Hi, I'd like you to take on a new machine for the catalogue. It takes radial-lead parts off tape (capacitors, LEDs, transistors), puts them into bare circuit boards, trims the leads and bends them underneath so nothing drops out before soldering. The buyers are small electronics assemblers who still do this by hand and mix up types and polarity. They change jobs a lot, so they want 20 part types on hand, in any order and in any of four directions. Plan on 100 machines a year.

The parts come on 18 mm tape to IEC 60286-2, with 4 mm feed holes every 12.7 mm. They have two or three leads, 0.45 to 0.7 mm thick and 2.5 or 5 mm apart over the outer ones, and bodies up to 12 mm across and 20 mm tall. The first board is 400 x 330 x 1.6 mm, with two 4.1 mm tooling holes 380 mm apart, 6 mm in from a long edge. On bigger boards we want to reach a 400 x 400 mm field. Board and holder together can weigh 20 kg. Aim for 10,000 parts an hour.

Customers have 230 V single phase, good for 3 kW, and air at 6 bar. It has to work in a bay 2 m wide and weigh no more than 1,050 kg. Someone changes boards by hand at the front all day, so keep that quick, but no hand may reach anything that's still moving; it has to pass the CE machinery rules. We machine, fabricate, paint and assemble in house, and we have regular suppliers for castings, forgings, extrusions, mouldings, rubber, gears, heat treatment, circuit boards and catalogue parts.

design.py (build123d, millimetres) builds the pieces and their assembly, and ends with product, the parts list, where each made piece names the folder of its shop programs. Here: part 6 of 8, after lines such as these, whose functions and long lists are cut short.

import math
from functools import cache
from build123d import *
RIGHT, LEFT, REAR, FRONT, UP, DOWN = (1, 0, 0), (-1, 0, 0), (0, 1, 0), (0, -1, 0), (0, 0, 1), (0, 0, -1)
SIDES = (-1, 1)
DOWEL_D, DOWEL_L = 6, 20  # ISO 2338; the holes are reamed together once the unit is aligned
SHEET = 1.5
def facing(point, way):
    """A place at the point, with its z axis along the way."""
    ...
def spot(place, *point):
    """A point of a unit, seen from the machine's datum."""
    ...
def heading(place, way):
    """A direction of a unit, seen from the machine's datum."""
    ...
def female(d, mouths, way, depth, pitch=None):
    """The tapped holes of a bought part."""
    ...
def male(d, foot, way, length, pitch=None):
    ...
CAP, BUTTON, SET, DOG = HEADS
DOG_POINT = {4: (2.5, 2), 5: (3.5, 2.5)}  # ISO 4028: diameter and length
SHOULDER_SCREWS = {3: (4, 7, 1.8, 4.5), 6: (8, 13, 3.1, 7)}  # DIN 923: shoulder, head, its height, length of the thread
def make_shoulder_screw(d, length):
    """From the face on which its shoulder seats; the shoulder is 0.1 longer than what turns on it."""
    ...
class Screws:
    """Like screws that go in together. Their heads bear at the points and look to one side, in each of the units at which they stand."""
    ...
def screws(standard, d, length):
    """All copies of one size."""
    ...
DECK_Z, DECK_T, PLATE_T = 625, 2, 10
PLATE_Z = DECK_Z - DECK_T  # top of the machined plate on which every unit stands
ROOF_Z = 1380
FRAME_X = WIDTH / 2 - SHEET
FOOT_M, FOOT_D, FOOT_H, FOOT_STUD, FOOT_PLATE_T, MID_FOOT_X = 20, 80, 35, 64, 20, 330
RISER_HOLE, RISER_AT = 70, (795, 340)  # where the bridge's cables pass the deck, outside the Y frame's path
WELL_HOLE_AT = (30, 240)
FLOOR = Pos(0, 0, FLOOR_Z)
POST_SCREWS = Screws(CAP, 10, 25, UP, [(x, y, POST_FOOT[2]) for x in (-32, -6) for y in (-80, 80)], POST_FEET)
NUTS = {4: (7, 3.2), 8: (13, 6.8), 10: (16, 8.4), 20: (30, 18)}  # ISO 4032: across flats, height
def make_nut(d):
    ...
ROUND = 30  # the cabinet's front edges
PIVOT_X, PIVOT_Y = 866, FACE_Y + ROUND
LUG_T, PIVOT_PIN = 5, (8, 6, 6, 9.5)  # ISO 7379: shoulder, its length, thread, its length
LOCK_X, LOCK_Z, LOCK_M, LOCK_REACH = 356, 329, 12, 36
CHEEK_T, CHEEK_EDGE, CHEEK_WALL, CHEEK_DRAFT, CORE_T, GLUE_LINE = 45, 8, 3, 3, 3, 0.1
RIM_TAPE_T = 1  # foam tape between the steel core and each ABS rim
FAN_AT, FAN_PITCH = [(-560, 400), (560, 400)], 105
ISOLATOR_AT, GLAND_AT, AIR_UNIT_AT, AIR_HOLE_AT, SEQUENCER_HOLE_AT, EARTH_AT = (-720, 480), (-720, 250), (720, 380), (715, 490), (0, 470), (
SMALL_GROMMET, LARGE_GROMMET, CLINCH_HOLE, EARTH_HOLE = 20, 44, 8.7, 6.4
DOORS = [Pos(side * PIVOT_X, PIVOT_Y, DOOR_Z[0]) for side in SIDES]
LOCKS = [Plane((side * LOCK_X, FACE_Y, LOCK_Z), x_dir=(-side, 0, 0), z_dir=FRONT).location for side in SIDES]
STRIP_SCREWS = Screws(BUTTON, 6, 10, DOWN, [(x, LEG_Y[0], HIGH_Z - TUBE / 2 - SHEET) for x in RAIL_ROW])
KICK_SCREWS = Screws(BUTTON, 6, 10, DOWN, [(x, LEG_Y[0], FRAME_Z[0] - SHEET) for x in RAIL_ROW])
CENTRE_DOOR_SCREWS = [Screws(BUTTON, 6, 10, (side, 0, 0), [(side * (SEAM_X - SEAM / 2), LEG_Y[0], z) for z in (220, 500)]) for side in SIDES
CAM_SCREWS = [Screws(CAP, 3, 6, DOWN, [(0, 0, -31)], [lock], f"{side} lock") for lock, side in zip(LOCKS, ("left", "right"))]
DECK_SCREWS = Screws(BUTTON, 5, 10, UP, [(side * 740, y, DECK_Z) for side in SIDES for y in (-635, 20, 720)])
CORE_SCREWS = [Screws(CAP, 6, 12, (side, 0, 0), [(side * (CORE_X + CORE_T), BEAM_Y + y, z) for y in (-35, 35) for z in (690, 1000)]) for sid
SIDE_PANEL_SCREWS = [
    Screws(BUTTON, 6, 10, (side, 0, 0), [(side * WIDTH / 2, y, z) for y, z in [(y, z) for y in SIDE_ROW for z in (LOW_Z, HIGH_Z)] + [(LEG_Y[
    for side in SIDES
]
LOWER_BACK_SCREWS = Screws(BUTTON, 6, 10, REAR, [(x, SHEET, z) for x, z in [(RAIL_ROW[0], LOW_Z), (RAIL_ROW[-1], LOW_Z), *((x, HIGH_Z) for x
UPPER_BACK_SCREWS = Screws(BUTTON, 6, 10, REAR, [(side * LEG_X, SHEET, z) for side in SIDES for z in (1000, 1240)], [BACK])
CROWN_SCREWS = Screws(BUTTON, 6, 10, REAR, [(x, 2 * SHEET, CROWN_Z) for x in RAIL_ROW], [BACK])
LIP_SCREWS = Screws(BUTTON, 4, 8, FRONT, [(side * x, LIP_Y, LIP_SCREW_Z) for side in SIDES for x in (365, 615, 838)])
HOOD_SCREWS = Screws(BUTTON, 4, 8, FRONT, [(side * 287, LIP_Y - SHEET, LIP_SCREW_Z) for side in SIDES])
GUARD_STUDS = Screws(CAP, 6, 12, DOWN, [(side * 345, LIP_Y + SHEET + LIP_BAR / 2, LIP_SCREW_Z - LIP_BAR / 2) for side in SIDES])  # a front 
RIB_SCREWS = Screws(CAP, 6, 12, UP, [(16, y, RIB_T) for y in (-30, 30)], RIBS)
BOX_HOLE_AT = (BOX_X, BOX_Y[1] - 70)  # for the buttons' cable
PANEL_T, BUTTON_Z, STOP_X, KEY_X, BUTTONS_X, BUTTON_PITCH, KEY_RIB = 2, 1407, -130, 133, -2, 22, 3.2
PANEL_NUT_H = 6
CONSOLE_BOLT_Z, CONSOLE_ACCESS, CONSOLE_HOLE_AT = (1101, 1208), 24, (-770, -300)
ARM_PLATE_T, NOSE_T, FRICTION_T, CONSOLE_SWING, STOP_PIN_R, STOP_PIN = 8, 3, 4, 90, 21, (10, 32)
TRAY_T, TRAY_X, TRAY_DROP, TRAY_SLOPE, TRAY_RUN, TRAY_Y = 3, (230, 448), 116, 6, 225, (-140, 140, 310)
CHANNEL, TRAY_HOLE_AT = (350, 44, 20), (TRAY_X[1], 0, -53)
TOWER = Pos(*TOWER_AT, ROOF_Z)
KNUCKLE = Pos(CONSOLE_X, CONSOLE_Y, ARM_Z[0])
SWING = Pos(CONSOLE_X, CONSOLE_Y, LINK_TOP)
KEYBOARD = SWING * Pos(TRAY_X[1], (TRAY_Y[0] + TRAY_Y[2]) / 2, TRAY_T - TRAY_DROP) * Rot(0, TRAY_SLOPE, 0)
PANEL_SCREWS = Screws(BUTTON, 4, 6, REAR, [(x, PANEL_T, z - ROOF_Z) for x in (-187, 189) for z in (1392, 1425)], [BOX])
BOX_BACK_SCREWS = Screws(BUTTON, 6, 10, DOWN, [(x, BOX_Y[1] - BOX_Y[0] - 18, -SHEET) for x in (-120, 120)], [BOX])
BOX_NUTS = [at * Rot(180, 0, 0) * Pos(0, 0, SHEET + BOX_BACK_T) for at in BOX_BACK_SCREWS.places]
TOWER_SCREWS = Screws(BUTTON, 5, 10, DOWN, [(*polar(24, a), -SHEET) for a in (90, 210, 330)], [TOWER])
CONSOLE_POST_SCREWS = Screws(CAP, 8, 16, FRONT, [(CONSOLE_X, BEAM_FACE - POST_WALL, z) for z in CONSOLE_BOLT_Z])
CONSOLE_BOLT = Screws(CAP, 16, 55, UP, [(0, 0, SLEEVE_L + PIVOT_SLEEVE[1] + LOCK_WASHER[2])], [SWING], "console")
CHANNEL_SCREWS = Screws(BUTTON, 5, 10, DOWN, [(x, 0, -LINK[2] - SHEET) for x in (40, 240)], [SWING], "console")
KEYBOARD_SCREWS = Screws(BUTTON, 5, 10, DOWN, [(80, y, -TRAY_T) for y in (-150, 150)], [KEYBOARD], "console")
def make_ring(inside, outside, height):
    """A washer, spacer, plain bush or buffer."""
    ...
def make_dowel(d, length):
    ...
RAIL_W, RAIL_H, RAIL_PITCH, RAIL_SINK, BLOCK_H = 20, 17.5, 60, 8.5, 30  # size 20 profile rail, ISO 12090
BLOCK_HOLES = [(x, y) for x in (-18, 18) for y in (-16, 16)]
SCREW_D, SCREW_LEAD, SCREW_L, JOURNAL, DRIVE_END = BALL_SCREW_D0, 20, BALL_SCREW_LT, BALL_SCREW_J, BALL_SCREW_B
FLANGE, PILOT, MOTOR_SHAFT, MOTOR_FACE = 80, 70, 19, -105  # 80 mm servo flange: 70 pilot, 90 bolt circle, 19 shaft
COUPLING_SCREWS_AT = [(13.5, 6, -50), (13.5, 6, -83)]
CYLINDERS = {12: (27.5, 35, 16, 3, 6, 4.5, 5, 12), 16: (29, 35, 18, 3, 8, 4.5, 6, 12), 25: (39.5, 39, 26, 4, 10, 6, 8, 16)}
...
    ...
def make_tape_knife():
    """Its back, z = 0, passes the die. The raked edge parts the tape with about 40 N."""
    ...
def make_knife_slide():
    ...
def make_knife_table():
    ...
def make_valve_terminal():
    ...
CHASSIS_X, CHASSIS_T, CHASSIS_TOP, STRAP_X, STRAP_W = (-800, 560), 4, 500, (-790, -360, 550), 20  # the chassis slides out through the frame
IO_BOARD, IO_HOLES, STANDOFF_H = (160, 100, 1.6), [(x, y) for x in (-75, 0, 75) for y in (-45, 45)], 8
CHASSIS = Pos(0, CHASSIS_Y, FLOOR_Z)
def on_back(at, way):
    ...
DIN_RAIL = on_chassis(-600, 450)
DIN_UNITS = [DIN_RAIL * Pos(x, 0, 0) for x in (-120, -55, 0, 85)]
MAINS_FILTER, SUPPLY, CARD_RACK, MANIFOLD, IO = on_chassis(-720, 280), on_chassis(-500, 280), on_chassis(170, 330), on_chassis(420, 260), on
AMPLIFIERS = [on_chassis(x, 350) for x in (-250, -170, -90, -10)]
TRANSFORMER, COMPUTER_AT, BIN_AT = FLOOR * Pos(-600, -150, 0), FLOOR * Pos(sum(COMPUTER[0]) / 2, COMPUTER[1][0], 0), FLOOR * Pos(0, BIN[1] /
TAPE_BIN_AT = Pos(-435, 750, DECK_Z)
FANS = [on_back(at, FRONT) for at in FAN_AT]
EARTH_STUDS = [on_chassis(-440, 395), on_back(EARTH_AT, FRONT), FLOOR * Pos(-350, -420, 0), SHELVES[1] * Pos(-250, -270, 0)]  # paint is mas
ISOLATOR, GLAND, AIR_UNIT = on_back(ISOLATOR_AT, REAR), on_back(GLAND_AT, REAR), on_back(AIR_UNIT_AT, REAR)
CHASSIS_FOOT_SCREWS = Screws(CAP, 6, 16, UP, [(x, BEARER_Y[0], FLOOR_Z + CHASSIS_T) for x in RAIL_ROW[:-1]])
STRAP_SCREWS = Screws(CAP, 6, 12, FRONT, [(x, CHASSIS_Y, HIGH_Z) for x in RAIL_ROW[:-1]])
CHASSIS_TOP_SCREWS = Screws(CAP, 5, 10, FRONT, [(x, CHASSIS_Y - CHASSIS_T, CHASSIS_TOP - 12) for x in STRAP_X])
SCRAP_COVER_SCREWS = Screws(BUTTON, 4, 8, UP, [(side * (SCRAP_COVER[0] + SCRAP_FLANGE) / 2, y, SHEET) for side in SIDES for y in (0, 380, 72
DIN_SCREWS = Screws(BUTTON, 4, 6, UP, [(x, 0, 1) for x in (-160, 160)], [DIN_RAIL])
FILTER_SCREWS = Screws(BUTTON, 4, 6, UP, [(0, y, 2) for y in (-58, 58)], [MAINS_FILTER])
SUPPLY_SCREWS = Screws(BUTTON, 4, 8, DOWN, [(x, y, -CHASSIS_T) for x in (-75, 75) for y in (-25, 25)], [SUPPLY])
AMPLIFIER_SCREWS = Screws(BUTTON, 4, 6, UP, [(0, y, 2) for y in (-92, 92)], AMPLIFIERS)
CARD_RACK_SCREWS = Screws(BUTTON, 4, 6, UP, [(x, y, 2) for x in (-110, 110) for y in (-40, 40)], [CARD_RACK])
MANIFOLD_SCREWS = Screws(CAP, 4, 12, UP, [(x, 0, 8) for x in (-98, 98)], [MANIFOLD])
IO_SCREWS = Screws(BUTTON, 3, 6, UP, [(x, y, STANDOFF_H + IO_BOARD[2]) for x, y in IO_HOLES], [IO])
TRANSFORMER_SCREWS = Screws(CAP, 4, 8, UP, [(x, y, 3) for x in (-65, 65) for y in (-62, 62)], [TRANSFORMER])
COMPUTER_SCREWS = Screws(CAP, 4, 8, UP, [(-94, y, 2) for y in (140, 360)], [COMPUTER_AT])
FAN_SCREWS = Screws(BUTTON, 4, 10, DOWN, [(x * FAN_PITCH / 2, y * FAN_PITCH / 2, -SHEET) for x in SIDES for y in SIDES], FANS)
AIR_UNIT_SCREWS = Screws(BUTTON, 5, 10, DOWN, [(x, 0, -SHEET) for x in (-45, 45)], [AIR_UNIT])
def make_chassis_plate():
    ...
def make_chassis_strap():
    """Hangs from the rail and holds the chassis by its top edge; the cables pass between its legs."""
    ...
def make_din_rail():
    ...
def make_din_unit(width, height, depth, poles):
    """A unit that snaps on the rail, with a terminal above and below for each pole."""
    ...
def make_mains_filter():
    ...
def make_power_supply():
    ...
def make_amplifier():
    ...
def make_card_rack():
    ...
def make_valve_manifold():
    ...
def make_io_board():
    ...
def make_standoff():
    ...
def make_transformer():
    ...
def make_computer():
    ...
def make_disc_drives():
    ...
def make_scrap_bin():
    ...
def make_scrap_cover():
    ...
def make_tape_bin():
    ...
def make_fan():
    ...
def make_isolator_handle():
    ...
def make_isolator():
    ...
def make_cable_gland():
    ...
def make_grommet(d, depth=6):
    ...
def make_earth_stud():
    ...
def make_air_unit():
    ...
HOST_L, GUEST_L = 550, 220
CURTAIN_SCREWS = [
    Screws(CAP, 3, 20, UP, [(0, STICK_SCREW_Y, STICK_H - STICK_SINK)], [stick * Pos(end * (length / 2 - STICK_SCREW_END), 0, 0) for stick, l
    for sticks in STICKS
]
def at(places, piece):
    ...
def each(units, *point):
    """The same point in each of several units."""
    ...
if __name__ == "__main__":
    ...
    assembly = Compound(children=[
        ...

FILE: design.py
        CARRIER_POST * make_carrier_post(),  # Carrier post-1
        TABLE * make_carriage(),  # Carriage-1
        *at(SUPPORTS, make_follower_stud(SUPPORT)),  # Support stud
        *at(SUPPORTS, make_follower_roller(SUPPORT)),  # Support roller
        *at(CENTRINGS, make_follower_stud(CENTRING)),  # Centring stud
        *at(CENTRINGS, make_follower_roller(CENTRING)),  # Centring roller
        TABLE * make_disc(),  # Disc-1
        *at(HOLD_DOWNS, make_hold_down()),  # Hold down
        TABLE_MOTOR * make_air_motor(),  # Air motor-1
        TABLE_MOTOR * make_shaft(8, 19, DISC_Z[1] + 10, 2),  # Air motor shaft-1
        TABLE_MOTOR * make_drive_hub(),  # Drive hub-1
        TABLE_MOTOR * Pos(0, 0, DISC_Z[0]) * make_ring(WHEEL_HUB, WHEEL_D, DISC_Z[1] - DISC_Z[0]),  # Drive tyre-1
        *at(NOTCH_BLOCKS, make_notch_block()),  # Notch block
        NOTCH_BLOCKS[0] * Pos(*HOME_PIN_AT, 0) * make_dowel(*HOME_PIN),  # Home pin-1
        *at([*TABLE_SWITCHES, HEAD_SWITCH], make_proximity_switch()),  # Proximity switch
        LOCK_SEAT * make_lock_bracket(),  # Lock bracket-1
        LOCK_CYLINDER * make_cylinder_body(16, LOCK_STROKE),  # Lock cylinder-1
        LOCK_ROD * make_cylinder_rod(16, LOCK_STROKE),  # Lock cylinder rod-1
        LOCK_ROD * make_lock_plunger(),  # Lock plunger-1
        *at(FIXTURE_BARS, make_fixture_bar()),  # Fixture bar
        *at(FIXTURE_DOWELS, make_dowel(5, 20)),  # Fixture dowel
        *at(BOARD_PINS, make_dowel(4, 12)),  # Board pin
        *at(LATCHES, make_board_latch()),  # Board latch
        *at(each(LATCHES, 0, 0, LATCH_T), make_thumb_screw()),  # Thumb screw
        TABLE * Pos(0, 0, FIXTURE_TOP) * make_workpiece(),  # Workpiece-1
        *at(UNITS, make_slide()),  # Slide
        *at([shoe for pair in SHOES for shoe in pair], make_guide_shoe()),  # Guide shoe
        *at(UNITS, make_spindle()),  # Spindle
        *at(SPINDLE_BEARINGS, make_inner_ring("6804")),  # Bearing 6804 inner
        *at(SPINDLE_BEARINGS, make_outer_ring("6804")),  # Bearing 6804 outer
        *at([HEAD * Pos(0, 0, GUIDE_PLATE[1][0]), CLINCH_TOP], make_ring(SPINDLE_D, *SPINDLE_BUSH)),  # Spindle bush
        *at(UNITS, make_pulley(SPINDLE_D, 15)),  # Spindle pulley
        *at(each(UNITS, TURN_X, 0, 0), make_pulley(8, 14)),  # Actuator pulley
        *at(UNITS, make_turn_belt()),  # Turn belt
        *at(ACTUATORS, make_rotary_actuator()),  # Rotary actuator
        *at(ACTUATORS, make_shaft(8, 19, TURN_SEAT + 20, 2)),  # Rotary actuator shaft
        HEAD * make_left_head_plate(),  # Left head plate-1
        HEAD * make_right_head_plate(),  # Right head plate-1
        HEAD * make_head_back_plate(),  # Head back plate-1
        HEAD * make_head_top_bar(),  # Head top bar-1
        HEAD * make_head_tie_bar(),  # Head tie bar-1
        HEAD * make_head_guide_plate(),  # Head guide plate-1
        *at(HEAD_RODS, make_head_rod()),  # Head rod
        *at(FOOT_BLOCKS, make_head_foot_block()),  # Head foot block
        HEAD_DRIVE * make_pinion_shaft(),  # Pinion shaft-1
        HEAD * make_rack(),  # Rack-1
        HEAD_DRIVE * Pos(0, 0, MOTOR_FACE) * make_servo_motor(170),  # Head motor-1
        HEAD_DRIVE * Pos(0, 0, MOTOR_FACE) * make_shaft(MOTOR_SHAFT, 39, 35),  # Head motor shaft-1
        *at([HEAD * Pos(0, -30, TOP_BAR[1][1]), HEAD * Pos(45, 0, GUIDE_PLATE[1][1]), CLINCH_TOP * Pos(-45, 0, CLINCH_TOP_T), *each(CENTRINGS, 0, 0, -CARRIAGE_T - NUTS[8][1])], make_nut(8)),  # Nut M8
        PUSHER_CYLINDER * make_cylinder_body(12, PUSHER_STROKE),  # Pusher cylinder-1
        PUSHER_CYLINDER * make_cylinder_rod(12, PUSHER_STROKE),  # Pusher cylinder rod-1
        HEAD * make_pusher_rod(),  # Pusher rod-1
        HEAD * make_pusher_tip(),  # Pusher tip-1
        HEAD * make_jaw_holder(),  # Jaw holder-1
        *at(JAWS, make_jaw()),  # Jaw
        *at([jaw * facing((0, -HOLDER[1] / 2, 0), REAR) for jaw in JAWS], make_dowel(JAW_PIN, HOLDER[1])),  # Jaw pin
        *at(JAW_SPRINGS, make_jaw_spring()),  # Jaw spring
        *at(OPENERS, make_jaw_opener()),  # Jaw opener
        *at(OPENERS, make_shaft(4, 15, 1)),  # Jaw opener rod
        SENSOR_BRACKET * make_sensor_bracket(),  # Sensor bracket-1
        HOLE_SENSOR * make_hole_sensor(),  # Hole sensor-1
        *at(FLOW_CONTROLS, make_flow_control()),  # Flow control
        BEAM_VALVES[0] * make_beam_valve(),  # Turn valve-1
        BEAM_VALVES[1] * make_beam_valve(),  # Pusher valve-1
        SOCKET * make_service_socket(),  # Service socket-1
        CLINCH_BASE * make_clinch_base(),  # Clinch base-1
        CLINCH_TOP * make_clinch_top(),  # Clinch top-1
        *at([Pos(x, y, PLATE_Z + CLINCH_BASE_T) for x, y in COLUMN_AT] + RACK_COLUMNS, make_column()),  # Column
        *at(CLINCH_RODS, make_clinch_rod()),  # Clinch rod
        LIFT_CYLINDER * make_cylinder_body(25, CLINCH_STROKE),  # Lift cylinder-1
        LIFT_ROD * make_cylinder_rod(25, CLINCH_STROKE),  # Lift cylinder rod-1
        LIFT_LUG * make_lift_lug(),  # Lift lug-1
        YOKE * make_clinch_yoke(),  # Clinch yoke-1

        ANVILS[0] * make_left_anvil(),  # Left anvil-1
        ANVILS[1] * make_right_anvil(),  # Right anvil-1
        *at(CUT_CYLINDERS, make_cylinder_body(25, CUT_STROKE)),  # Cutter cylinder
        *at(CUT_CYLINDERS, make_cylinder_rod(25, CUT_STROKE)),  # Cutter cylinder rod
        CUT_CYLINDERS[0] * make_left_cutter(),  # Left cutter-1
        CUT_CYLINDERS[1] * make_right_cutter(),  # Right cutter-1
        *at(each(CUT_CYLINDERS, 0, 0, CUTTER_BUSH_AT), make_ring(*CUTTER_BUSH)),  # Cutter bush
        *at(LEAD_SENSORS, make_lead_sensor()),  # Lead sensor
        CLINCH_BASE * Pos(0, 0, CLINCH_BASE_T) * make_scrap_tube(),  # Scrap tube-1
        *at(RACK_LEGS, make_rack_leg()),  # Rack leg
        *at(STATION_RAILS, make_station_rail()),  # Station rail
        *at(RACK_BRACES, make_rack_brace()),  # Rack brace
        *at(RACK_SILLS, make_rack_sill()),  # Rack sill
        *at(SHELVES, make_tape_shelf()),  # Tape shelf
        *at(SPOOL_ARMS, make_spool_arm()),  # Spool arm
        *at(SPOOL_RODS, make_spool_rod()),  # Spool rod
        *at(SPOOLS, make_tape_spool()),  # Tape spool
        TRACK * make_chain_plate(),  # Chain plate-1
        *at(HANGERS, make_plate_hanger()),  # Plate hanger
        *at(LONG_STRIPS, make_long_wear_strip()),  # Long wear strip
        *at(SHORT_STRIPS, make_short_wear_strip()),  # Short wear strip
        *at(IDLERS, make_idler_stud()),  # Idler stud
        *at(IDLERS, make_sprocket(20.05, 12)),  # Idler sprocket
        *at(each(IDLERS, 0, 0, CHAIN_PLATE_Z + CHAIN_PLATE_T - CHAIN_Z), make_nut(10)),  # Nut M10
        CHAIN_MOTOR * make_chain_motor(),  # Chain motor-1
        CHAIN_MOTOR * make_shaft(GEARBOX[3], 39, 54, 5),  # Chain motor shaft-1
        CHAIN_DRIVE * make_sprocket(GEARBOX[3], 24),  # Drive sprocket-1
        CHAIN * make_chain(),  # Chain-1
        *at(CLIP_PLACES, make_clip()),  # Clip
        TAKE_UP_BLOCK * make_take_up_block(),  # Take up block-1
        *at(CHAIN_SENSORS, make_limit_sensor()),  # Chain sensor
        STRIPPER * make_stripper_arm(),  # Stripper arm-1
        *at([STRIPPER * Pos(0, 0, z) for z in STRIPPER_Z], make_tab_stripper()),  # Tab stripper
        *at([STRIPPER * Pos(*post, STRIPPER_Z[0] + STRIPPER_T) for post in STRIPPER_POSTS], make_ring(5.3, 10, STRIPPER_Z[1] - STRIPPER_Z[0] - STRIPPER_T)),  # Stripper spacer
        *at([STRIPPER * Pos(*post, STRIPPER_Z[1] + STRIPPER_T) for post in STRIPPER_POSTS], make_stripper_post()),  # Stripper post
        TRANSFER * make_transfer_body(),  # Transfer cylinder-1
        TRANSFER * make_transfer_rods(),  # Transfer rods-1
        *at([FORK * Pos(side * FORK_POST[0], FORK_POST[1], NIPPER_ARM_Z + NIPPER_ARM_T) for side in SIDES], make_ring(4.3, 8, FORK_POST[2])),  # Fork post
        FORK * make_nipper_arm(),  # Nipper arm-1
        FORK * Pos(0, NIPPER_PIVOT, NIPPER_ARM_Z) * make_ring(*NIPPER_BUSH),  # Nipper bush-1
        FORK * make_fork_finger(),  # Fork finger-1
        FORK * make_nipper_anvil(),  # Nipper anvil-1
        *at([FORK * Pos(*hole, 0.5) for hole in FORK_DOWELS], make_dowel(4, 14)),  # Fork dowel
        NIPPER * make_nipper(),  # Nipper-1
        NIPPER * make_fork_spring(),  # Fork spring-1
        NIPPER * Pos(*FORK_PIN_AT, 1) * make_dowel(3, 6),  # Fork pin-1
        NIPPER * Pos(0, NIPPER_PIVOT, NIPPER_ARM_Z - 0.1) * make_shoulder_screw(6, NIPPER_ARM_T),  # Nipper pivot-1
        FORK * make_nipper_lug(),  # Nipper lug-1
        NIPPER_CYLINDER * make_cylinder_body(16, NIPPER_STROKE),  # Nipper cylinder-1
        NIPPER_CYLINDER * make_cylinder_rod(16, NIPPER_STROKE),  # Nipper cylinder rod-1
        FORK * make_nipper_shoe(),  # Nipper shoe-1
        *at(DISPENSERS, make_dispenser_body()),  # Dispenser body
        *at(DISPENSERS, make_track_plate()),  # Track plate
        *at(DISPENSERS, make_tape_detent()),  # Tape detent
        *at(DISPENSERS, make_feed_slide()),  # Feed slide
        *at(PAWLS, make_feed_pawl()),  # Feed pawl
        *at(PAWLS, make_shoulder_screw(3, TOOTH)),  # Pawl pivot
        *at([place * PAWL_SPRING_SEAT for place in DISPENSERS], make_pawl_spring()),  # Pawl spring
        *at(KNIVES, make_knife_slide()),  # Knife slide
        *at(KNIVES, make_knife_table()),  # Knife table
        *at(KNIVES, make_tape_knife()),  # Tape knife
        *at(FEED_CYLINDERS, make_cylinder_body(12, DISPENSER_STROKE)),  # Feed cylinder
        *at(FEED_CYLINDERS, make_cylinder_rod(12, DISPENSER_STROKE)),  # Feed cylinder rod
        *at(TERMINALS, make_valve_terminal()),  # Valve terminal
        *at(each(TERMINAL_SCREWS.places, 0, 0, -8 - SHELF_T - NUTS[4][1]) + each(X_ANCHOR_SCREWS[0].places, 0, 0, -CARRIER_WALL - CARRIER_TRAY_T - NUTS[4][1]), make_nut(4)),  # Nut M4
        CHASSIS * make_chassis_plate(),  # Chassis plate-1
        CHASSIS * make_chassis_strap(),  # Chassis strap-1
        DIN_RAIL * make_din_rail(),  # Mounting rail-1
        DIN_UNITS[0] * make_din_unit(54, 85, 75, 3),  # Circuit breakers-1
        DIN_UNITS[1] * make_din_unit(45, 78, 90, 4),  # Contactor-1
        DIN_UNITS[2] * make_din_unit(22.5, 99, 114, 4),  # Safety relay-1
        DIN_UNITS[3] * make_din_unit(104, 60, 48, 16),  # Terminal row-1
        MAINS_FILTER * make_mains_filter(),  # Mains filter-1
        SUPPLY * make_power_supply(),  # Power supply-1
        *at(AMPLIFIERS, make_amplifier()),  # Servo amplifier
        CARD_RACK * make_card_rack(),  # Card rack-1
        MANIFOLD * make_valve_manifold(),  # Valve manifold-1
        IO * Pos(0, 0, STANDOFF_H) * make_io_board(),  # IO board-1
        *at([IO * Pos(x, y, 0) for x, y in IO_HOLES], make_standoff()),  # Standoff
        TRANSFORMER * make_transformer(),  # Transformer-1
        COMPUTER_AT * make_computer(),  # Computer-1
        COMPUTER_AT * make_disc_drives(),  # Disc drives-1
        BIN_AT * make_scrap_bin(),  # Scrap bin-1
        FLOOR * make_scrap_cover(),  # Scrap cover-1
        TAPE_BIN_AT * make_tape_bin(),  # Tape bin-1
        *at(FANS, make_fan()),  # Fan
        ISOLATOR * make_isolator(),  # Isolator-1
        ISOLATOR * make_isolator_handle(),  # Isolator handle-1
        GLAND * make_cable_gland(),  # Cable gland-1
        GLAND * Pos(0, 0, -SHEET - PANEL_NUT_H) * make_ring(20, 27, PANEL_NUT_H),  # Gland nut-1
        *at(EARTH_STUDS, make_earth_stud()),  # Earth stud
        *at([SWING * facing(TRAY_HOLE_AT, RIGHT), on_back(AIR_HOLE_AT, REAR)], make_grommet(SMALL_GROMMET)),  # Small grommet
        *at([Pos(*CONSOLE_HOLE_AT, ROOF_Z), on_back(SEQUENCER_HOLE_AT, REAR), Pos(*BOX_HOLE_AT, ROOF_Z)], make_grommet(LARGE_GROMMET)),  # Large grommet
        *at([*(Pos(side * RISER_AT[0], RISER_AT[1], DECK_Z) for side in SIDES), Pos(*WELL_HOLE_AT, PLATE_Z)], make_grommet(RISER_HOLE, PLATE_T + DECK_T)),  # Deck grommet
        *at(SIDE_GUARDS, make_side_guard()),  # Side guard
        *at(STOP_BOXES, make_stop_box()),  # Stop box
        *at(STOP_BOXES, make_stop_knob()),  # Stop knob
        END_GUARD * make_end_guard(),  # End guard-1
        *at(SIDE_PANS, make_side_pan()),  # Side pan
        END_PAN * make_end_pan(),  # End pan-1
        WINDOW_PLATE * make_window_plate(),  # Window plate-1
        *at(HOSE_STRIPS, make_hose_strip()),  # Hose strip
        AIR_UNIT * make_air_unit(),  # Air service unit-1
        *screws(CAP, 3, 6),  # Cap screw M3x6
        *screws(CAP, 3, 12),  # Cap screw M3x12
        *screws(CAP, 3, 16),  # Cap screw M3x16
        *screws(CAP, 3, 20),  # Cap screw M3x20
        *screws(CAP, 3, 25),  # Cap screw M3x25
        *screws(CAP, 3, 55),  # Cap screw M3x55
        *screws(CAP, 3, 70),  # Cap screw M3x70
        *screws(CAP, 4, 8),  # Cap screw M4x8
        *screws(CAP, 4, 12),  # Cap screw M4x12
        *screws(CAP, 4, 16),  # Cap screw M4x16
        *screws(CAP, 4, 20),  # Cap screw M4x20
        *screws(CAP, 4, 25),  # Cap screw M4x25
        *screws(CAP, 4, 30),  # Cap screw M4x30
        *screws(CAP, 4, 40),  # Cap screw M4x40
        *screws(CAP, 4, 45),  # Cap screw M4x45
        *screws(CAP, 4, 50),  # Cap screw M4x50
        *screws(CAP, 4, 75),  # Cap screw M4x75
        *screws(CAP, 5, 10),  # Cap screw M5x10
        *screws(CAP, 5, 12),  # Cap screw M5x12
        *screws(CAP, 5, 16),  # Cap screw M5x16
        *screws(CAP, 5, 20),  # Cap screw M5x20
        *screws(CAP, 5, 25),  # Cap screw M5x25
        *screws(CAP, 5, 35),  # Cap screw M5x35
        *screws(CAP, 5, 50),  # Cap screw M5x50
        *screws(CAP, 5, 60),  # Cap screw M5x60
        *screws(CAP, 6, 12),  # Cap screw M6x12
        *screws(CAP, 6, 16),  # Cap screw M6x16
        *screws(CAP, 6, 20),  # Cap screw M6x20
        *screws(CAP, 6, 30),  # Cap screw M6x30
        *screws(CAP, 6, 70),  # Cap screw M6x70
        *screws(CAP, 8, 16),  # Cap screw M8x16
        *screws(CAP, 8, 20),  # Cap screw M8x20
        *screws(CAP, 8, 25),  # Cap screw M8x25
        *screws(CAP, 8, 30),  # Cap screw M8x30
        *screws(CAP, 8, 45),  # Cap screw M8x45
        *screws(CAP, 8, 130),  # Cap screw M8x130
        *screws(CAP, 8, 140),  # Cap screw M8x140
        *screws(CAP, 8, 150),  # Cap screw M8x150
        *screws(CAP, 10, 25),  # Cap screw M10x25
        *screws(CAP, 16, 55),  # Cap screw M16x55
        *screws(BUTTON, 3, 5),  # Button screw M3x5
        *screws(BUTTON, 3, 6),  # Button screw M3x6
        *screws(BUTTON, 4, 6),  # Button screw M4x6
        *screws(BUTTON, 4, 8),  # Button screw M4x8
        *screws(BUTTON, 4, 10),  # Button screw M4x10
        *screws(BUTTON, 4, 12),  # Button screw M4x12
        *screws(BUTTON, 5, 10),  # Button screw M5x10
        *screws(BUTTON, 6, 10),  # Button screw M6x10
        *screws(SET, 4, 5),  # Set screw M4x5
        *screws(SET, 4, 6),  # Set screw M4x6
        *screws(SET, 4, 10),  # Set screw M4x10
        *screws(SET, 5, 8),  # Set screw M5x8
        *screws(SET, 6, 12),  # Set screw M6x12
        *screws(SET, 8, 60),  # Set screw M8x60
        *screws(DOG, 4, 8),  # Dog screw M4x8
        *screws(DOG, 5, 8),  # Dog screw M5x8
        *screws(DOG, 5, 12),  # Dog screw M5x12
    ])

    # ==================================================================== what each piece is
    # GREY and DECK_GREY are matt, so that tray and deck don't mirror the light curtain's beams.
    WHITE, GREY, DECK_GREY, BEAM_GREY, DARK = "#e9e9e2 paint", "#a2a5a5 paint", "#747879 paint", "#787c7c paint", "#26282a paint"
    BLACK, BRIGHT, BEIGE = "black anodised aluminium", "ground steel", "#cfcbbb plastic"
    S235, DC01, ALUMINIUM, TOOL_STEEL, C45 = "mild steel S235", "steel DC01", "aluminium 6061-T6", "tool steel O1", "steel C45"
    made = [
        (S235, DARK, "Leg, Long rail, Side rail, Mullion, Upright, Foot plate, Floor pan, Top plate, Pivot bracket, Roof bar, Roof rib"),
        (S235, BEAM_GREY, "Post foot, Post, Cross beam, Plate hanger"),
        (DC01, DECK_GREY, "Deck"),
        (DC01, DARK, "Lower back panel, Upper back panel, Scrap bin, Scrap cover, Tape bin, Carrier tray"),
        (DC01, WHITE, "Left door, Right door, Centre door, Side strip, Centre strip, Side kick strip, Centre kick strip, Side panel, Roof, Hood, Box wrap, Box back, Cable channel, Side guard, End guard, Side pan, End pan, Window plate, Hose strip"),
        (S235, WHITE, "Door lug, Cheek core, Box bezel, Console post, Post cap, Console arm, Arm nose, Knuckle bottom, Knuckle top, Console tray, Rack leg, Station rail, Rack brace, Rack sill, Tape shelf, Spool arm"),
        ("ABS", "#e9e9e2 plastic", "Left cheek shell, Right cheek shell, Left cheek liner, Right cheek liner, Liner rib"),
        ("PA12", WHITE, "Strip corner"),
        (DC01, GREY, "Box panel, Tray cover, Fascia"),
        (ALUMINIUM, WHITE, "Console link"),
        (ALUMINIUM, GREY, "Y bed, Bed foot, Tray end, Frame end"),
        (ALUMINIUM, "#6a6e6e anodised aluminium", "Carriage, Slide"),
        (ALUMINIUM, "#3a3c3c anodised aluminium", "Disc, Frame beam, Left saddle, Right saddle, Chain plate"),
        (ALUMINIUM, BLACK, "Motor bell, Fixture bar, Lock bracket, Left head plate, Right head plate, Head back plate, Head guide plate"),
        (ALUMINIUM, "aluminium", "Y nut hanger, X nut block, Bearing housing, End block, Head top bar, Head tie bar, Head foot block, Sensor bracket, Clinch base, Clinch top, Column, Lift lug, Clinch yoke, Dispenser body, Nipper arm, Screw plinth, Carrier post, Stripper arm, Spool rod"),
        (C45, "blackened steel", "Hold down, Spindle, Pinion shaft, Rack, Jaw holder, Pivot sleeve, Nipper shoe, Nipper lug, Take up block"),
        (TOOL_STEEL, BRIGHT, "Notch block, Lock plunger, Jaw, Left anvil, Right anvil, Left cutter, Right cutter, Track plate, Tape knife, Feed pawl, Nipper, Nipper anvil"),
        ("hardened shaft steel", BRIGHT, "Head rod, Clinch rod, Pusher rod"),
        ("stainless steel 304", "stainless steel", "Board latch, Tab stripper"),
        ("stainless spring steel 301", "stainless steel", "Fork finger, Fork spring, Tape detent, Jaw spring, Pawl spring"),
        ("phosphor bronze", "bronze", "Guide shoe, Feed slide"),
        ("acetal (POM)", "white plastic", "Friction disc, Long wear strip, Short wear strip, Clip, Tape spool"),
        ("galvanised steel DX51D", "zinc steel", "Chassis plate, Chassis strap"),
        ("aluminium 6063-T6", "aluminium", "Scrap tube, Stripper post"),
        ("FR4", "green plastic", "IO board"),
    ]
    pieces = {name: {"folder": name.lower().replace(" ", "_"), "material": material, "finish": finish} for material, finish, names in made for name in names.split(", ")}

    pieces.update({s.piece: {"bought": f"{s.standard} M{s.d}x{s.length}"} for s in Screws.sets})
    pieces.update({f"Nut M{d}": {"bought": f"ISO4032 M{d}"} for d in NUTS})

    for name, place, fixings, depth in (("Head top bar", HEAD, HEAD_STOPS, TOP_BAR[1]), ("Head guide plate", HEAD, HEAD_LOW_STOP, GUIDE_PLATE[1]), ("Clinch top", CLINCH_TOP, CLINCH_STOP, (0, CLINCH_TOP_T))):
        x, y, _ = fixings.seen_from(place)[0].position
        pieces[name]["threads"] = female(fixings.d, [(x, y, depth[0])], UP, depth[1] - depth[0])

    def buy(unit, *parts):
        """A bought unit: (name, material, finish, grams) for each of its parts, then their threads, if any."""
        for name, material, finish, grams, *threads in parts:
            pieces[name] = {"bought": unit, "material": material, "finish": finish, "grams": grams, **({"threads": sum(threads, [])} if threads else {})}

    def standard(part, *names):
        pieces.update({name: {"bought": part} for name in names})

    def tapped_for(fixings, place, grip, depth):
        """The threads that one copy of a bought part has for a set of screws."""
        own = [p for p in fixings.seen_from(place) if p.position.length < 400][: len(fixings.places)]
        return [t for p in own for t in female(fixings.d, [spot(p, 0, 0, -grip)], heading(p, DOWN), depth)]

    def buy_cylinder(name, size, stroke, grams):
        *_, shoulder, thread, stud = CYLINDERS[size]
        buy(f"compact air cylinder ISO 21287, {size} x {stroke}, double-acting, with two sensors", (name, "aluminium", "#303234 anodised aluminium", grams), (f"{name} rod", "stainless steel", BRIGHT, grams // 6, male(thread, (0, 0, shoulder), UP, stud)))

    STEEL, PLASTIC = "steel", "plastic"
    standard("BEARING 6002", "Bearing 6002 inner", "Bearing 6002 outer")
    standard("BEARING 6804", "Bearing 6804 inner", "Bearing 6804 outer")
    standard("CLINCH M6", "Clinch nut")
    standard(f"ISO2338 {HOME_PIN[0]}x{HOME_PIN[1]}", "Home pin")
    standard("ISO2338 4x14", "Fork dowel")
    standard("ISO2338 3x6", "Fork pin")
    standard("ISO2338 5x20", "Fixture dowel")
    standard("ISO2338 4x12", "Board pin")
    standard(f"ISO2338 {JAW_PIN}x{HOLDER[1]}", "Jaw pin")
    standard(f"ISO2338 {DOWEL_D}x{DOWEL_L}", "Locating dowel")
    buy(f"hardened dowel pin {STOP_PIN[0]} m6 x {STOP_PIN[1]}, steel, ISO 8734", ("Stop pin", "hardened steel, 60 HRC", BRIGHT, 20))
    for s in (s for s in Screws.sets if s.standard == DOG):
        buy(f"set screw with dog point ISO 4028 M{s.d} x {s.length}, with locking patch", (s.piece, STEEL, "blackened steel", round(0.0045 * s.d**2 * s.length, 1), male(s.d, (0, 0, 0), DOWN, s.length - DOG_POINT[s.d][1])))
    for name, d, length, grams in (("Pawl pivot", 3, TOOTH, 1), ("Nipper pivot", 6, NIPPER_ARM_T, 8)):
        buy(f"slotted shoulder screw DIN 923 M{d} x {length}, with locking patch", (name, STEEL, "blackened steel", grams, male(d, (0, 0, 0), DOWN, SHOULDER_SCREWS[d][3])))
    buy("aluminium round spacer M4 x 18, plain, outside 8", ("Fork post", "aluminium", "aluminium", 2))
    buy("aluminium round spacer M5 x 13, plain, outside 10", ("Stripper spacer", "aluminium", "aluminium", 2))
    buy("levelling foot M20, base 80, 1500 kg", ("Levelling foot", STEEL, "zinc steel", 420, male(FOOT_M, (0, 0, FOOT_H), UP, FOOT_STUD)))
    buy("shoulder screw ISO 7379 8 x 6, M6", ("Pivot screw", STEEL, "blackened steel", 10, male(PIVOT_PIN[2], (0, 0, 0), DOWN, PIVOT_PIN[3])))
    buy("quarter-turn lock M12, hexagon socket, with detent", ("Door lock barrel", "zinc", "black paint", 12, male(LOCK_M, (0, 0, 0), DOWN, 27, 1)), ("Door lock spindle", STEEL, "blackened steel", 11, female(3, [(0, 0, -31)], UP, 8)))
    buy("tongue 36 for a quarter-turn lock", ("Door lock cam", STEEL, "zinc steel", 11))
    for name, d, pitch, grams in (("Door lock nut", LOCK_M, 1, 1), ("Switch nut", 22, 1, 2), ("Button nut", 16, 1, 1), ("Gland nut", 20, 1.5, 2)):
        buy(f"panel ring nut M{d} x {pitch}", (name, "PA6", "black plastic", grams, female(d, [(0, 0, 0)], UP, PANEL_NUT_H, pitch)))
    buy("emergency stop button 22 mm, 40 mm head, 60 mm plate, twist release, 2 NC", ("Stop switch", PLASTIC, "#e6c828 plastic", 40, male(22, (0, 0, -PANEL_T), DOWN, 14, 1)), ("Stop mushroom", PLASTIC, "#c8281e plastic", 15))
    buy("emergency stop button in a box 68 x 68, 40 mm head, twist release, 2 NC", ("Stop box", PLASTIC, "#e6c828 plastic", 150, female(4, [(0, y, 0) for y in (-25, 25)], UP, 9)), ("Stop knob", PLASTIC, "#c8281e plastic", 25))
    for end, more in (("sender", "M8 plug"), ("receiver", "two OSSD outputs, 15 ms with two guests, M8 plug")):
        curtain = f"safety light curtain {end}, IEC 61496 Type 4, PL e, 14 mm resolution, no blind ends, range 3 m"
        buy(f"{curtain}, host 16 x 20 x {HOST_L}, 24 V 3 W, {more}", (f"Light curtain {end}", "aluminium", WHITE, 250))
        buy(f"{curtain}, guest 16 x 20 x {GUEST_L}, 24 V 1 W, with plug-in cascade lead", (f"Light curtain guest {end}", "aluminium", WHITE, 100))
    buy("panel key switch 22 mm, 2 positions, with two keys", ("Key switch", PLASTIC, "chrome", 45, male(22, (0, 0, -PANEL_T), DOWN, 14, 1)))
    for colour, shade in (("Red", "#c8504a"), ("Green", "#1e8c82"), ("White", "#e0e4e4"), ("Yellow", "#d2be5a")):
        buy(f"square lit push button 16 mm, 24 V, {colour.lower()}", (f"{colour} button", PLASTIC, f"{shade} plastic", 10, male(16, (0, 0, -PANEL_T), DOWN, 14, 1)))
    lamps = {"Blue lamp": "#1482dc", "Green lamp": "#14a05a", "Amber lamp": "#f07814", "Red lamp": "#c8202d"}
    buy("signal tower 56 mm, 24 V 8 W, four lamps and buzzer, on a pole", ("Tower pole", "aluminium", "#e4e4e4 paint", 220, tapped_for(TOWER_SCREWS, TOWER, SHEET, 12)), ("Tower base", PLASTIC, "#2a2c2c plastic", 60), ("Tower buzzer", PLASTIC, "#3a403e plastic", 70), *((name, "PC", f"{shade} plastic", 55) for name, shade in lamps.items()))
    buy("bronze thrust washer 22 x 38 x 1.5", ("Friction washer", "bronze", "bronze", 10))
    buy("pair of wedge-locking washers M16", ("Lock washer", STEEL, "zinc steel", 7))
    buy("self-adhesive cable clamp 26 x 7", ("Cable clamp", "PA6", "white plastic", 5))
    buy("clamping lever M10 x 60", ("Clamping lever", "zinc", WHITE, 190, male(10, (0, 0, 0), UP, 60)))
    buy("15 inch tube monitor 230 V 75 W on a swivel foot", ("Monitor", "ABS", BEIGE, 8500, female(10, [(0, 0, 0)], UP, 20)), ("Monitor screen", "glass", "#4c5a62 plastic", 3500))
    buy("keyboard with trackball, 5 V", ("Keyboard", "ABS", "#d8d0b0 plastic", 1100, tapped_for(KEYBOARD_SCREWS, KEYBOARD, TRAY_T, 13)))
    buy(f"double-sided acrylic foam tape {CHEEK_WALL} x {RIM_TAPE_T}, 3.1 m from the roll", ("Rim tape", "foam", "#e9e9e2 rubber", 7))
    buy("self-adhesive wrist rest 444 x 68", ("Wrist rest", "foam", "#3c4040 rubber", 150))
    for axis, length in (("Y", Y_RAIL_L), ("X", X_RAIL_L)):
        buy(f"profile rail and carriages 20, standard, {length} long, 17.8 kN", (f"{axis} rail", "bearing steel", BRIGHT, round(2.21 * length)), (f"{axis} rail block", "bearing steel", BRIGHT, 300, female(5, [(x, y, BLOCK_H) for x, y in BLOCK_HOLES], DOWN, 6)))
    buy(f"ball screw and nut 20 x 20, thread {SCREW_L} long, 11.1 kN", ("Ball screw", "bearing steel", BRIGHT, 1510, male(JOURNAL, (0, 0, -40), UP, 12, 1)), ("Ball nut", "bearing steel", "grey steel", 382))
    buy("angular contact ball bearing 7002, 15 x 32 x 9, paired", ("Thrust bearing inner", "bearing steel", BRIGHT, 10), ("Thrust bearing outer", "bearing steel", BRIGHT, 20))
    buy("spacer ring 15 x 20 x 10", ("Bearing spacer", STEEL, BRIGHT, 10))
    buy("self-locking slotted nut GUK M15 x 1, with nylon insert", ("Lock nut", STEEL, "zinc steel", 13, female(JOURNAL, [(0, 0, 0)], DOWN, 8.5, 1)))
    buy("external circlip DIN 471 15 x 1", ("Circlip", "spring steel", "blackened steel", 1))
    buy(f"self-adhesive buffer ring 22 x 36 x {BUFFER_L}", ("Buffer", "rubber", "black rubber", 15))
    for name in ("Limit sensor", "Chain sensor"):
        buy("photoelectric switch 24 V with background suppression, set between 5 and 30 mm", (name, PLASTIC, "#d2a014 plastic", 25))
    buy("inductive proximity switch 24 V, smooth barrel 6.5 x 45, 3 mm range", ("Proximity switch", "stainless steel", "stainless steel", 10))
    buy("piezo impact sensor with M3 stud, 24 V switching output", ("Lead sensor", "stainless steel", "stainless steel", 3, male(3, (0, 0, 0), DOWN, LEAD_SENSOR[2])))
    for axis, (radius, height, width) in (("Y", Y_CARRIER_SIZE), ("X", X_CARRIER_SIZE)):
        buy(f"energy chain {height} x {width}, bend radius {radius}, {2 * CARRIER_RUN + math.pi * radius:.0f} long for {2 * REACH:.0f} of travel, with end brackets", (f"{axis} chain anchor", "PA6", "black plastic", 20))
    buy("bellows coupling 12 / 19 with clamping hubs, 10 Nm", ("Coupling", "aluminium", "aluminium", 130, female(4, [(x, -0.75, z) for x, _, z in COUPLING_SCREWS_AT], FRONT, 13)))
    buy("AC servo motor 230 V 750 W, 2.4 Nm, 3000 rpm, 2500-line encoder", ("Servo motor", "aluminium", "#1e2224 paint", 2400), ("Servo shaft", STEEL, BRIGHT, 165))
    buy("AC servo motor 230 V 750 W, 2.4 Nm, 3000 rpm, 2500-line encoder, 24 V holding brake", ("Head motor", "aluminium", "#1e2426 paint", 3100), ("Head motor shaft", STEEL, BRIGHT, 165))
    buy("knurled thumb screw M5 x 10, with collar, head 20 x 11.5", ("Thumb screw", "stainless steel 303", "stainless steel", 15, male(THUMB_D, (0, 0, 0), DOWN, THUMB_L)))
    for name, size, stud in (("Support", SUPPORT, "plain"), ("Centring", CENTRING, "0.25 eccentric")):
        buy(f"cam follower {size[0]} x {ROLLER_W} with needle bearing, {stud} stud M{size[1]}", (f"{name} stud", "bearing steel", BRIGHT, 10, male(size[1], (0, 0, 0), DOWN, size[2])), (f"{name} roller", "bearing steel", BRIGHT, 14))
    buy("reversible air vane motor with planetary gearbox, 0.6 Nm, 240 rpm at 6 bar", ("Air motor", "aluminium", BLACK, 380, tapped_for(TABLE_MOTOR_SCREWS, TABLE_MOTOR, CARRIAGE_T - 4.5, 12)), ("Air motor shaft", STEEL, BRIGHT, 21))
    buy("polyurethane drive wheel 50 x 10 on a steel hub, bore 8 with keyway and set screw", ("Drive hub", STEEL, "zinc steel", 95, female(4, [(10, 0, DISC_Z[1] + 5)], LEFT, 6)), ("Drive tyre", "rubber", "black rubber", 11))
    buy("drilled circuit board 400 x 330", ("Workpiece", "FR4", "#1c3a2a plastic", 390))
    pieces["Workpiece"]["prop"] = pieces["Tape detent"]["flexible"] = True
    buy_cylinder("Lock cylinder", 16, LOCK_STROKE, 85)
    buy_cylinder("Pusher cylinder", 12, PUSHER_STROKE, 100)
    buy_cylinder("Lift cylinder", 25, CLINCH_STROKE, 183)
    buy_cylinder("Cutter cylinder", 25, CUT_STROKE, 130)
    buy_cylinder("Feed cylinder", 12, DISPENSER_STROKE, 80)
    buy_cylinder("Nipper cylinder", 16, NIPPER_STROKE, 85)
    buy(f"short-stroke air cylinder 10 x {OPENER_STROKE}, single-acting, 42 N at 6 bar", ("Jaw opener", "aluminium", BLACK, 15), ("Jaw opener rod", "stainless steel", BRIGHT, 2))
    buy(
        f"guided air cylinder 12 x {KNIFE_STROKE}, with a table on a ball rail, 68 N at 6 bar, with two sensors",
        ("Knife slide", "aluminium", BLACK, 55, tapped_for(KNIFE_SLIDE_SCREWS, KNIVES[0], 15, 7)[:2]), ("Knife table", "stainless steel", BRIGHT, 40, tapped_for(KNIFE_SCREWS[0], KNIVES[0], KNIFE_T, 4.5)),
    )
    buy("sintered bronze bush 20 x 24 x 28", ("Cutter bush", "sintered bronze", "bronze", 27))
    buy("wrapped bush ISO 3547 8 x 10 x 8, steel-backed bronze, greased", ("Nipper bush", "bronze", "bronze", 2))
    buy("sintered bronze bush 20 x 26 x 20", ("Spindle bush", "sintered bronze", "bronze", 30))

    for name, d, hub in (("Spindle pulley", SPINDLE_D, 15), ("Actuator pulley", 8, 14)):
        buy(f"timing pulley HTD 3M, {PULLEY_TEETH} teeth, 9 mm belt, bore {d}", (name, "aluminium", BLACK, 45, female(4, [(0, hub, -4.5)], FRONT, hub - d / 2)))
    buy("timing belt HTD 3M, 9 x 210", ("Turn belt", "rubber", "black rubber", 5))
    buy("three-position air rotary actuator, sprung to 0, driven to +-90 degrees, 1.5 Nm at 6 bar, with shock absorbers and sensors", ("Rotary actuator", "aluminium", BLACK, 190, female(4, [(0, y, 0) for y in (-15, 15)], DOWN, 10)), ("Rotary actuator shaft", STEEL, BRIGHT, 25))
    buy("polyurethane push-on tip 7.5 x 7", ("Pusher tip", "rubber", "#b4643c rubber", 1))
    buy("optical hole sensor for board error correction, 24 V 2 W", ("Hole sensor", "aluminium", "#77756a paint", 420))
    buy("one-way flow control for 6 mm tube, M5 stud", ("Flow control", "brass", "nickel", 35, male(5, (0, 0, 0), DOWN, 6)))
    buy("solenoid valve 5/2, M5, 24 V 2 W", ("Pusher valve", "aluminium", "#4a4e4e paint", 110))
    buy("solenoid valve 5/3, centre vented, M5, two coils 24 V 2 W", ("Turn valve", "aluminium", "#4a4e4e paint", 130))
    buy("double service socket 24 V", ("Service socket", PLASTIC, "#8c8a5a plastic", 90))
    buy("idler sprocket 06B-1, 25 teeth, on a ball-bearing stud", ("Idler stud", STEEL, "zinc steel", 190, male(10, (0, 0, CHAIN_PLATE_Z - CHAIN_Z), UP, 24)), ("Idler sprocket", STEEL, "blackened steel", 290))
    buy("AC servo motor 230 V 400 W with planetary gearbox 10:1, 12 Nm, 2500-line encoder", ("Chain motor", "aluminium", "#1e2224 paint", 2500, female(5, [(x, y, 0) for x, y in GEARBOX_HOLES], DOWN, 11)), ("Chain motor shaft", STEEL, BRIGHT, 112))
    buy("sprocket 06B-1, 25 teeth, bore 14", ("Drive sprocket", STEEL, "blackened steel", 420, female(6, [(22.5, 0, 15)], LEFT, 15.5)))
    buy(f"roller chain 06B-1, {CLIPS * LINKS_A_CLIP} pitches, pre-stretched and matched to 0.02 %, with extended knurled pins", ("Chain", STEEL, "grey steel", 2080))
    buy(f"twin-rod air cylinder 12, two strokes {APPROACH} + {PICK_Y:.0f}, 135 N at 6 bar, with three sensors", ("Transfer cylinder", "aluminium", BLACK, 240), ("Transfer rods", STEEL, BRIGHT, 90))
    for unit, *part in [
        ("valve terminal, twenty 5/2 valves, forty sensor inputs and bus node, 24 V 28 W", "Valve terminal", "aluminium", "#50585e plastic", 2600),
        ("valve manifold, twelve stations: eight 5/2 and two 5/3 valves, regulators and a blank, 24 V 24 W", "Valve manifold", "aluminium", "#50585e plastic", 1500),
        ("mounting rail EN 60715, 35 x 7.5 x 350", "Mounting rail", STEEL, "zinc steel", 115),
        ("circuit breakers 230 V: 16 A, 6 A and 4 A", "Circuit breakers", PLASTIC, "light grey plastic", 350),
        ("contactor 230 V 25 A, 24 V coil, mirror contact", "Contactor", PLASTIC, "dark grey plastic", 480),
        ("two-channel safety relay 24 V, PL e, 13 ms: inputs for stop buttons, OSSD pair and monitored reset; instant and delayed outputs", "Safety relay", PLASTIC, "#e6c828 plastic", 210),
        ("row of sixteen rail terminals 4 mm2: six fuse terminals for the 24 V branches, and earth terminals", "Terminal row", PLASTIC, "grey plastic", 170),
        ("mains filter 230 V 20 A", "Mains filter", STEEL, "zinc steel", 600),
        ("enclosed power supply 24 V 350 W, 14.6 A", "Power supply", "aluminium", "aluminium", 760, tapped_for(SUPPLY_SCREWS, SUPPLY, CHASSIS_T, 5)),
        ("servo amplifier 230 V 750 W, 5 A, 15 A peak, with quick-stop input and two-channel safe torque off", "Servo amplifier", PLASTIC, "dark grey plastic", 1500),
        ("card rack with four-axis motion controller, input, output and bus cards, 24 V 60 W", "Card rack", "aluminium", "aluminium", 4200),
        ("hexagon standoff M3 x 8, male and female", "Standoff", "brass", "brass", 2, male(3, (0, 0, 0), DOWN, 5), female(3, [(0, 0, STANDOFF_H)], DOWN, 6)),
        ("isolating transformer 230 V 1000 VA", "Transformer", STEEL, "dark grey paint", 13000),
        ("fan 120 x 25, 24 V 4 W", "Fan", PLASTIC, "black plastic", 160, female(4, [(x * FAN_PITCH / 2, y * FAN_PITCH / 2, 0) for x in SIDES for y in SIDES], UP, 25)),
        ("cable gland M20 with strain relief", "Cable gland", "PA6", "grey plastic", 12, male(20, (0, 0, 0), DOWN, 10, 1.5)),
        ("air filter, regulator, pressure switch and 24 V dump valve, G1/4", "Air service unit", "aluminium", "#50585e paint", 950, tapped_for(AIR_UNIT_SCREWS, AIR_UNIT, SHEET, 13)),
    ]:
        buy(unit, part)
    buy("mains isolator switch 230 V 25 A, 2 poles, with lockable handle", ("Isolator", PLASTIC, "dark grey plastic", 160, female(22, [(0, 0, -SHEET)], DOWN, 13, 1)), ("Isolator handle", PLASTIC, "#c8281e plastic", 60, male(22, (0, 0, 0), DOWN, 12, 1)))
    buy("self-clinching earth stud M6 with ring lug, lock washer and nut", ("Earth stud", "brass", "brass", 9))
    for name, d, grams in (("Small grommet", SMALL_GROMMET, 1), ("Large grommet", LARGE_GROMMET, 3), ("Deck grommet", RISER_HOLE, 9)):
        buy(f"push-in cable grommet {d}", (name, "rubber", "black rubber", grams))
    buy("industrial computer 230 V 250 W with disc drives", ("Computer", STEEL, "#dcdcd6 paint", 9000), ("Disc drives", "ABS", "#ded2b4 plastic", 1300))

    # ==================================================================== what moves
    def copies(piece, *numbers):
        return [f"{piece}-{k}" for k in numbers]

    def first(count, piece):
        return copies(piece, *range(1, count + 1))

    def ones(names):
        return [f"{name}-1" for name in names.split(", ")]

    def rotor(k):
        return [*copies("Thrust bearing inner", 2 * k - 1, 2 * k), *(f"{name}-{k}" for name in ("Ball screw", "Bearing 6002 inner", "Bearing spacer", "Lock nut", "Circlip", "Coupling", "Servo shaft"))]

    def slide_parts(k):
        return [*copies("Guide shoe", 2 * k - 1, 2 * k), *copies("Bearing 6804 outer", 2 * k - 1, 2 * k), f"Slide-{k}", f"Rotary actuator-{k}", f"Turn belt-{k}"]

    def spindle_parts(k):
        return [*copies("Bearing 6804 inner", 2 * k - 1, 2 * k), f"Spindle-{k}", f"Spindle pulley-{k}"]

    stations = range(1, 2 * STATIONS + 1)
    bodies = {
        "frame": ["Top plate-1"],
        "Y frame": [
            *first(4, "Y rail block"), *first(2, "Frame beam"), *first(2, "Frame end"), *first(2, "X rail"), *ones("Left saddle, Right saddle, Fascia, Ball nut, Y nut hanger"),
            *(f"{name}-2" for name in ("Bearing housing", "End block", "Bearing 6002 outer", "Motor bell", "Servo motor")), *copies("Thrust bearing outer", 3, 4), *copies("Buffer", 3, 4), *copies("Limit sensor", 3, 4),
            *first(4, "Locating dowel"), *ones("Carrier tray, X chain anchor"), "Y chain anchor-2", *copies("Nut M4", 5, 6),
        ],
        "Y screw": rotor(1),
        "X carriage": [*first(4, "X rail block"), "Ball nut-2", "X chain anchor-2", *ones("Carriage, X nut block, Carrier post, Air motor, Lock bracket, Lock cylinder"), *first(3, "Proximity switch"), *first(3, "Support stud"), *first(3, "Centring stud"), *copies("Nut M8", 4, 5, 6), *first(2, "Hold down")],
        "X screw": rotor(2),
        "disc": [*ones("Disc, Home pin, Workpiece"), *first(4, "Notch block"), *first(2, "Fixture bar"), *first(4, "Fixture dowel"), *first(2, "Board pin"), *first(3, "Board latch"), *first(3, "Thumb screw")],
        "table wheel": ones("Air motor shaft, Drive hub, Drive tyre"),
        "table lock": ones("Lock cylinder rod, Lock plunger"),
        **{f"{kind.lower()} roller {k}": [f"{kind} roller-{k}"] for kind in ("Support", "Centring") for k in (1, 2, 3)},
        "head slide": [*slide_parts(1), "Rack-1"],
        "head pinion": [*ones("Pinion shaft, Head motor shaft"), "Coupling-3", *copies("Bearing 6002 inner", 3, 4)],
        "head spindle": [*spindle_parts(1), *ones("Pusher cylinder, Jaw holder"), *first(2, "Jaw pin"), *first(2, "Jaw spring"), *first(2, "Jaw opener")],
        "head actuator": ["Rotary actuator shaft-1", "Actuator pulley-1"],
        "pusher": ones("Pusher cylinder rod, Pusher rod, Pusher tip"),
        "left jaw": ["Jaw-1"],
        "right jaw": ["Jaw-2"],
        "left opener": ["Jaw opener rod-1"],
        "right opener": ["Jaw opener rod-2"],
        "clinch slide": [*slide_parts(2), *ones("Lift lug, Lift cylinder rod")],
        "clinch spindle": [*spindle_parts(2), *ones("Clinch yoke, Left anvil, Right anvil"), *first(2, "Cutter cylinder"), *first(2, "Cutter bush"), *first(2, "Lead sensor")],
        "clinch actuator": ["Rotary actuator shaft-2", "Actuator pulley-2"],
        "left cutter": ["Cutter cylinder rod-1", "Left cutter-1"],
        "right cutter": ["Cutter cylinder rod-2", "Right cutter-1"],
        "transfer": [*ones("Transfer rods, Nipper arm, Nipper bush, Fork finger, Nipper anvil, Nipper lug, Nipper cylinder"), *first(2, "Fork post"), *first(2, "Fork dowel")],
        "nipper rod": ones("Nipper cylinder rod, Nipper shoe"),
        "nipper": ones("Nipper, Fork spring, Fork pin, Nipper pivot"),
        "chain drive": ones("Chain motor shaft, Drive sprocket"),
        **{f"idler {k}": [f"Idler sprocket-{k}"] for k in (1, 2, 3)},
        **{f"feed {k}": [f"Feed cylinder rod-{k}", f"Feed slide-{k}", f"Pawl pivot-{k}", f"Pawl spring-{k}"] for k in stations},
        **{f"pawl {k}": [f"Feed pawl-{k}"] for k in stations},
        **{f"knife {k}": [f"Knife table-{k}", f"Tape knife-{k}"] for k in stations},
        "left door": ["Left door-1", *copies("Door lug", 1, 2), "Door lock barrel-1", "Door lock nut-1"],
        "right door": ["Right door-1", *copies("Door lug", 3, 4), "Door lock barrel-2", "Door lock nut-2"],
        "left lock": ["Door lock spindle-1", "Door lock cam-1"],
        "right lock": ["Door lock spindle-2", "Door lock cam-2"],
        "console": ones("Console link, Friction disc, Friction washer, Pivot sleeve, Lock washer, Stop pin, Cable channel, Cable clamp, Clamping lever, Console tray, Small grommet, Monitor, Monitor screen, Keyboard, Wrist rest"),
    }
    for s in Screws.sets:
        bodies[s.on] += s.names

    def joint(name, kind, on, moves, place, way=UP, span=None, **more):
        return {"name": name, "type": kind, "on": on, "moves": moves, "at": spot(place, 0, 0, 0), "axis": heading(place, way), **({"range": list(span)} if span else {}), **more}

    DOOR_SWING = round(90 + math.degrees(math.acos(ROUND / (FRAME_X - PIVOT_X))), 1)
    HEAD_RANGE = (-HEAD_OVERTRAVEL[0], HEAD_STROKE + HEAD_OVERTRAVEL[1])
    sides = list(enumerate(("left", "right")))
    joints = [
        joint("Y", "slide", "frame", "Y frame", Y_BLOCKS[0], RIGHT, (-REACH, REACH)),
        joint("Y screw", "hinge", "frame", "Y screw", Y_DRIVE),
        joint("X", "slide", "Y frame", "X carriage", X_BLOCKS[0], RIGHT, (-REACH - X_POSE, REACH - X_POSE)),
        joint("X screw", "hinge", "Y frame", "X screw", X_DRIVE),
        joint("table lock", "slide", "X carriage", "table lock", LOCK_CYLINDER, DOWN, (0, LOCK_STROKE)),
        joint("table", "hinge", "X carriage", "disc", TABLE * Pos(0, 0, sum(DISC_Z) / 2), UP, (-180, 180), after={"table lock": LOCK_STROKE}),
        joint("table wheel", "hinge", "X carriage", "table wheel", TABLE_MOTOR),
        *(joint(f"{kind} roller {k + 1}", "hinge", "X carriage", f"{kind} roller {k + 1}", place * Pos(0, 0, ROLLER_W / 2)) for kind, places in (("support", SUPPORTS), ("centring", CENTRINGS)) for k, place in enumerate(places)),
        joint("head slide", "slide", "frame", "head slide", SHOES[0][1], DOWN, HEAD_RANGE),
        joint("head pinion", "hinge", "frame", "head pinion", HEAD_DRIVE),
        joint("head turn", "hinge", "head slide", "head spindle", HEAD, UP, (-TURN, TURN)),
        joint("head actuator", "hinge", "head slide", "head actuator", ACTUATORS[0], DOWN),

        joint("pusher", "slide", "head spindle", "pusher", PUSHER_CYLINDER, UP, (0, PUSHER_STROKE), after={f"{side} opener": OPENER_STROKE for _, side in sides}),
        *(joint(f"{side} jaw", "hinge", "head spindle", f"{side} jaw", JAWS[k], FRONT, (0, JAW_OPEN)) for k, side in sides),
        *(joint(f"{side} opener", "slide", "head spindle", f"{side} opener", OPENERS[k], UP, (0, OPENER_STROKE)) for k, side in sides),
        joint("clinch lift", "slide", "frame", "clinch slide", SHOES[1][1], DOWN, (0, CLINCH_STROKE)),
        joint("clinch turn", "hinge", "clinch slide", "clinch spindle", CLINCH, DOWN, (-TURN, TURN)),
        joint("clinch actuator", "hinge", "clinch slide", "clinch actuator", ACTUATORS[1]),
        *(joint(f"{side} cutter", "slide", "clinch spindle", f"{side} cutter", CUT_CYLINDERS[k], UP, (0, CUT_STROKE)) for k, side in sides),
        joint("transfer", "slide", "frame", "transfer", TRANSFER * Pos(0, 0, TRANSFER_BODY[2] / 2), FRONT, (0, TRANSFER_STROKE)),
        joint("nipper", "slide", "transfer", "nipper rod", NIPPER_CYLINDER, UP, (0, NIPPER_STROKE)),
        joint("nipper lever", "hinge", "transfer", "nipper", FORK * Pos(0, NIPPER_PIVOT, NIPPER_ARM_Z), UP, (0, round(NIPPER_SWING, 3))),
        joint("chain", "hinge", "frame", "chain drive", CHAIN_DRIVE),
        *(joint(f"idler {k + 1}", "hinge", "frame", f"idler {k + 1}", place) for k, place in enumerate(IDLERS)),
        *(joint(f"feed {k}", "slide", "frame", f"feed {k}", FEED_CYLINDERS[k - 1], UP, (0, DISPENSER_STROKE)) for k in stations),
        *(joint(f"pawl {k}", "hinge", f"feed {k}", f"pawl {k}", PAWLS[k - 1], DOWN, (0, PAWL_LIFT)) for k in stations),
        *(joint(f"knife {k}", "slide", "frame", f"knife {k}", KNIVES[k - 1] * Pos(sum(KNIFE_TABLE[0]) / 2, 0, -6), LEFT, (0, KNIFE_STROKE)) for k in stations),
        *(joint(f"{side} door", "hinge", "frame", f"{side} door", DOORS[k], (0, 0, SIDES[k]), (0, DOOR_SWING), after={f"{side} lock": 90}, holds_by="hand") for k, side in sides),
        *(joint(f"{side} lock", "hinge", f"{side} door", f"{side} lock", LOCKS[k], UP, (0, 90), holds_by=[f"Door lock barrel-{k + 1}", f"Door lock spindle-{k + 1}"]) for k, side in sides),
        joint("console", "hinge", "frame", "console", KNUCKLE, DOWN, (0, CONSOLE_SWING), holds_by=["Friction disc-1", "Knuckle bottom-1"]),
    ]
    stops = [
        {"joint": name, "at": end, "between": pair}
        for name, end, *pair in [
            ("Y", -REACH, "Ball nut-1", "Buffer-1"), ("Y", REACH, "Ball nut-1", "Buffer-2"),
            ("X", REACH - X_POSE, "Ball nut-2", "Buffer-3"), ("X", -REACH - X_POSE, "Ball nut-2", "Buffer-4"),
            ("head slide", HEAD_RANGE[0], "Slide-1", HEAD_STOPS.names[0]), ("head slide", HEAD_RANGE[1], "Slide-1", HEAD_LOW_STOP.names[0]),
            ("clinch lift", CLINCH_STROKE, "Slide-2", CLINCH_STOP.names[0]), ("table lock", 0, "Lock plunger-1", "Notch block-1"),
            *((f"{side} jaw", end, f"Jaw-{k + 1}", stop) for k, side in sides for end, stop in ((0, f"Jaw opener-{k + 1}"), (JAW_OPEN, "Jaw holder-1"))),
            ("nipper lever", round(NIPPER_SWING, 3), "Nipper-1", "Nipper anvil-1"),
            *((f"pawl {k}", end, f"Feed pawl-{k}", f"Feed slide-{k}") for k in stations for end in (0, PAWL_LIFT)),
            ("left door", DOOR_SWING, "Left door-1", "Side panel-1"), ("right door", DOOR_SWING, "Right door-1", "Side panel-2"),
            ("console", 0, "Stop pin-1", "Knuckle bottom-1"), ("console", CONSOLE_SWING, "Stop pin-1", "Knuckle bottom-1"),
        ]
    ]
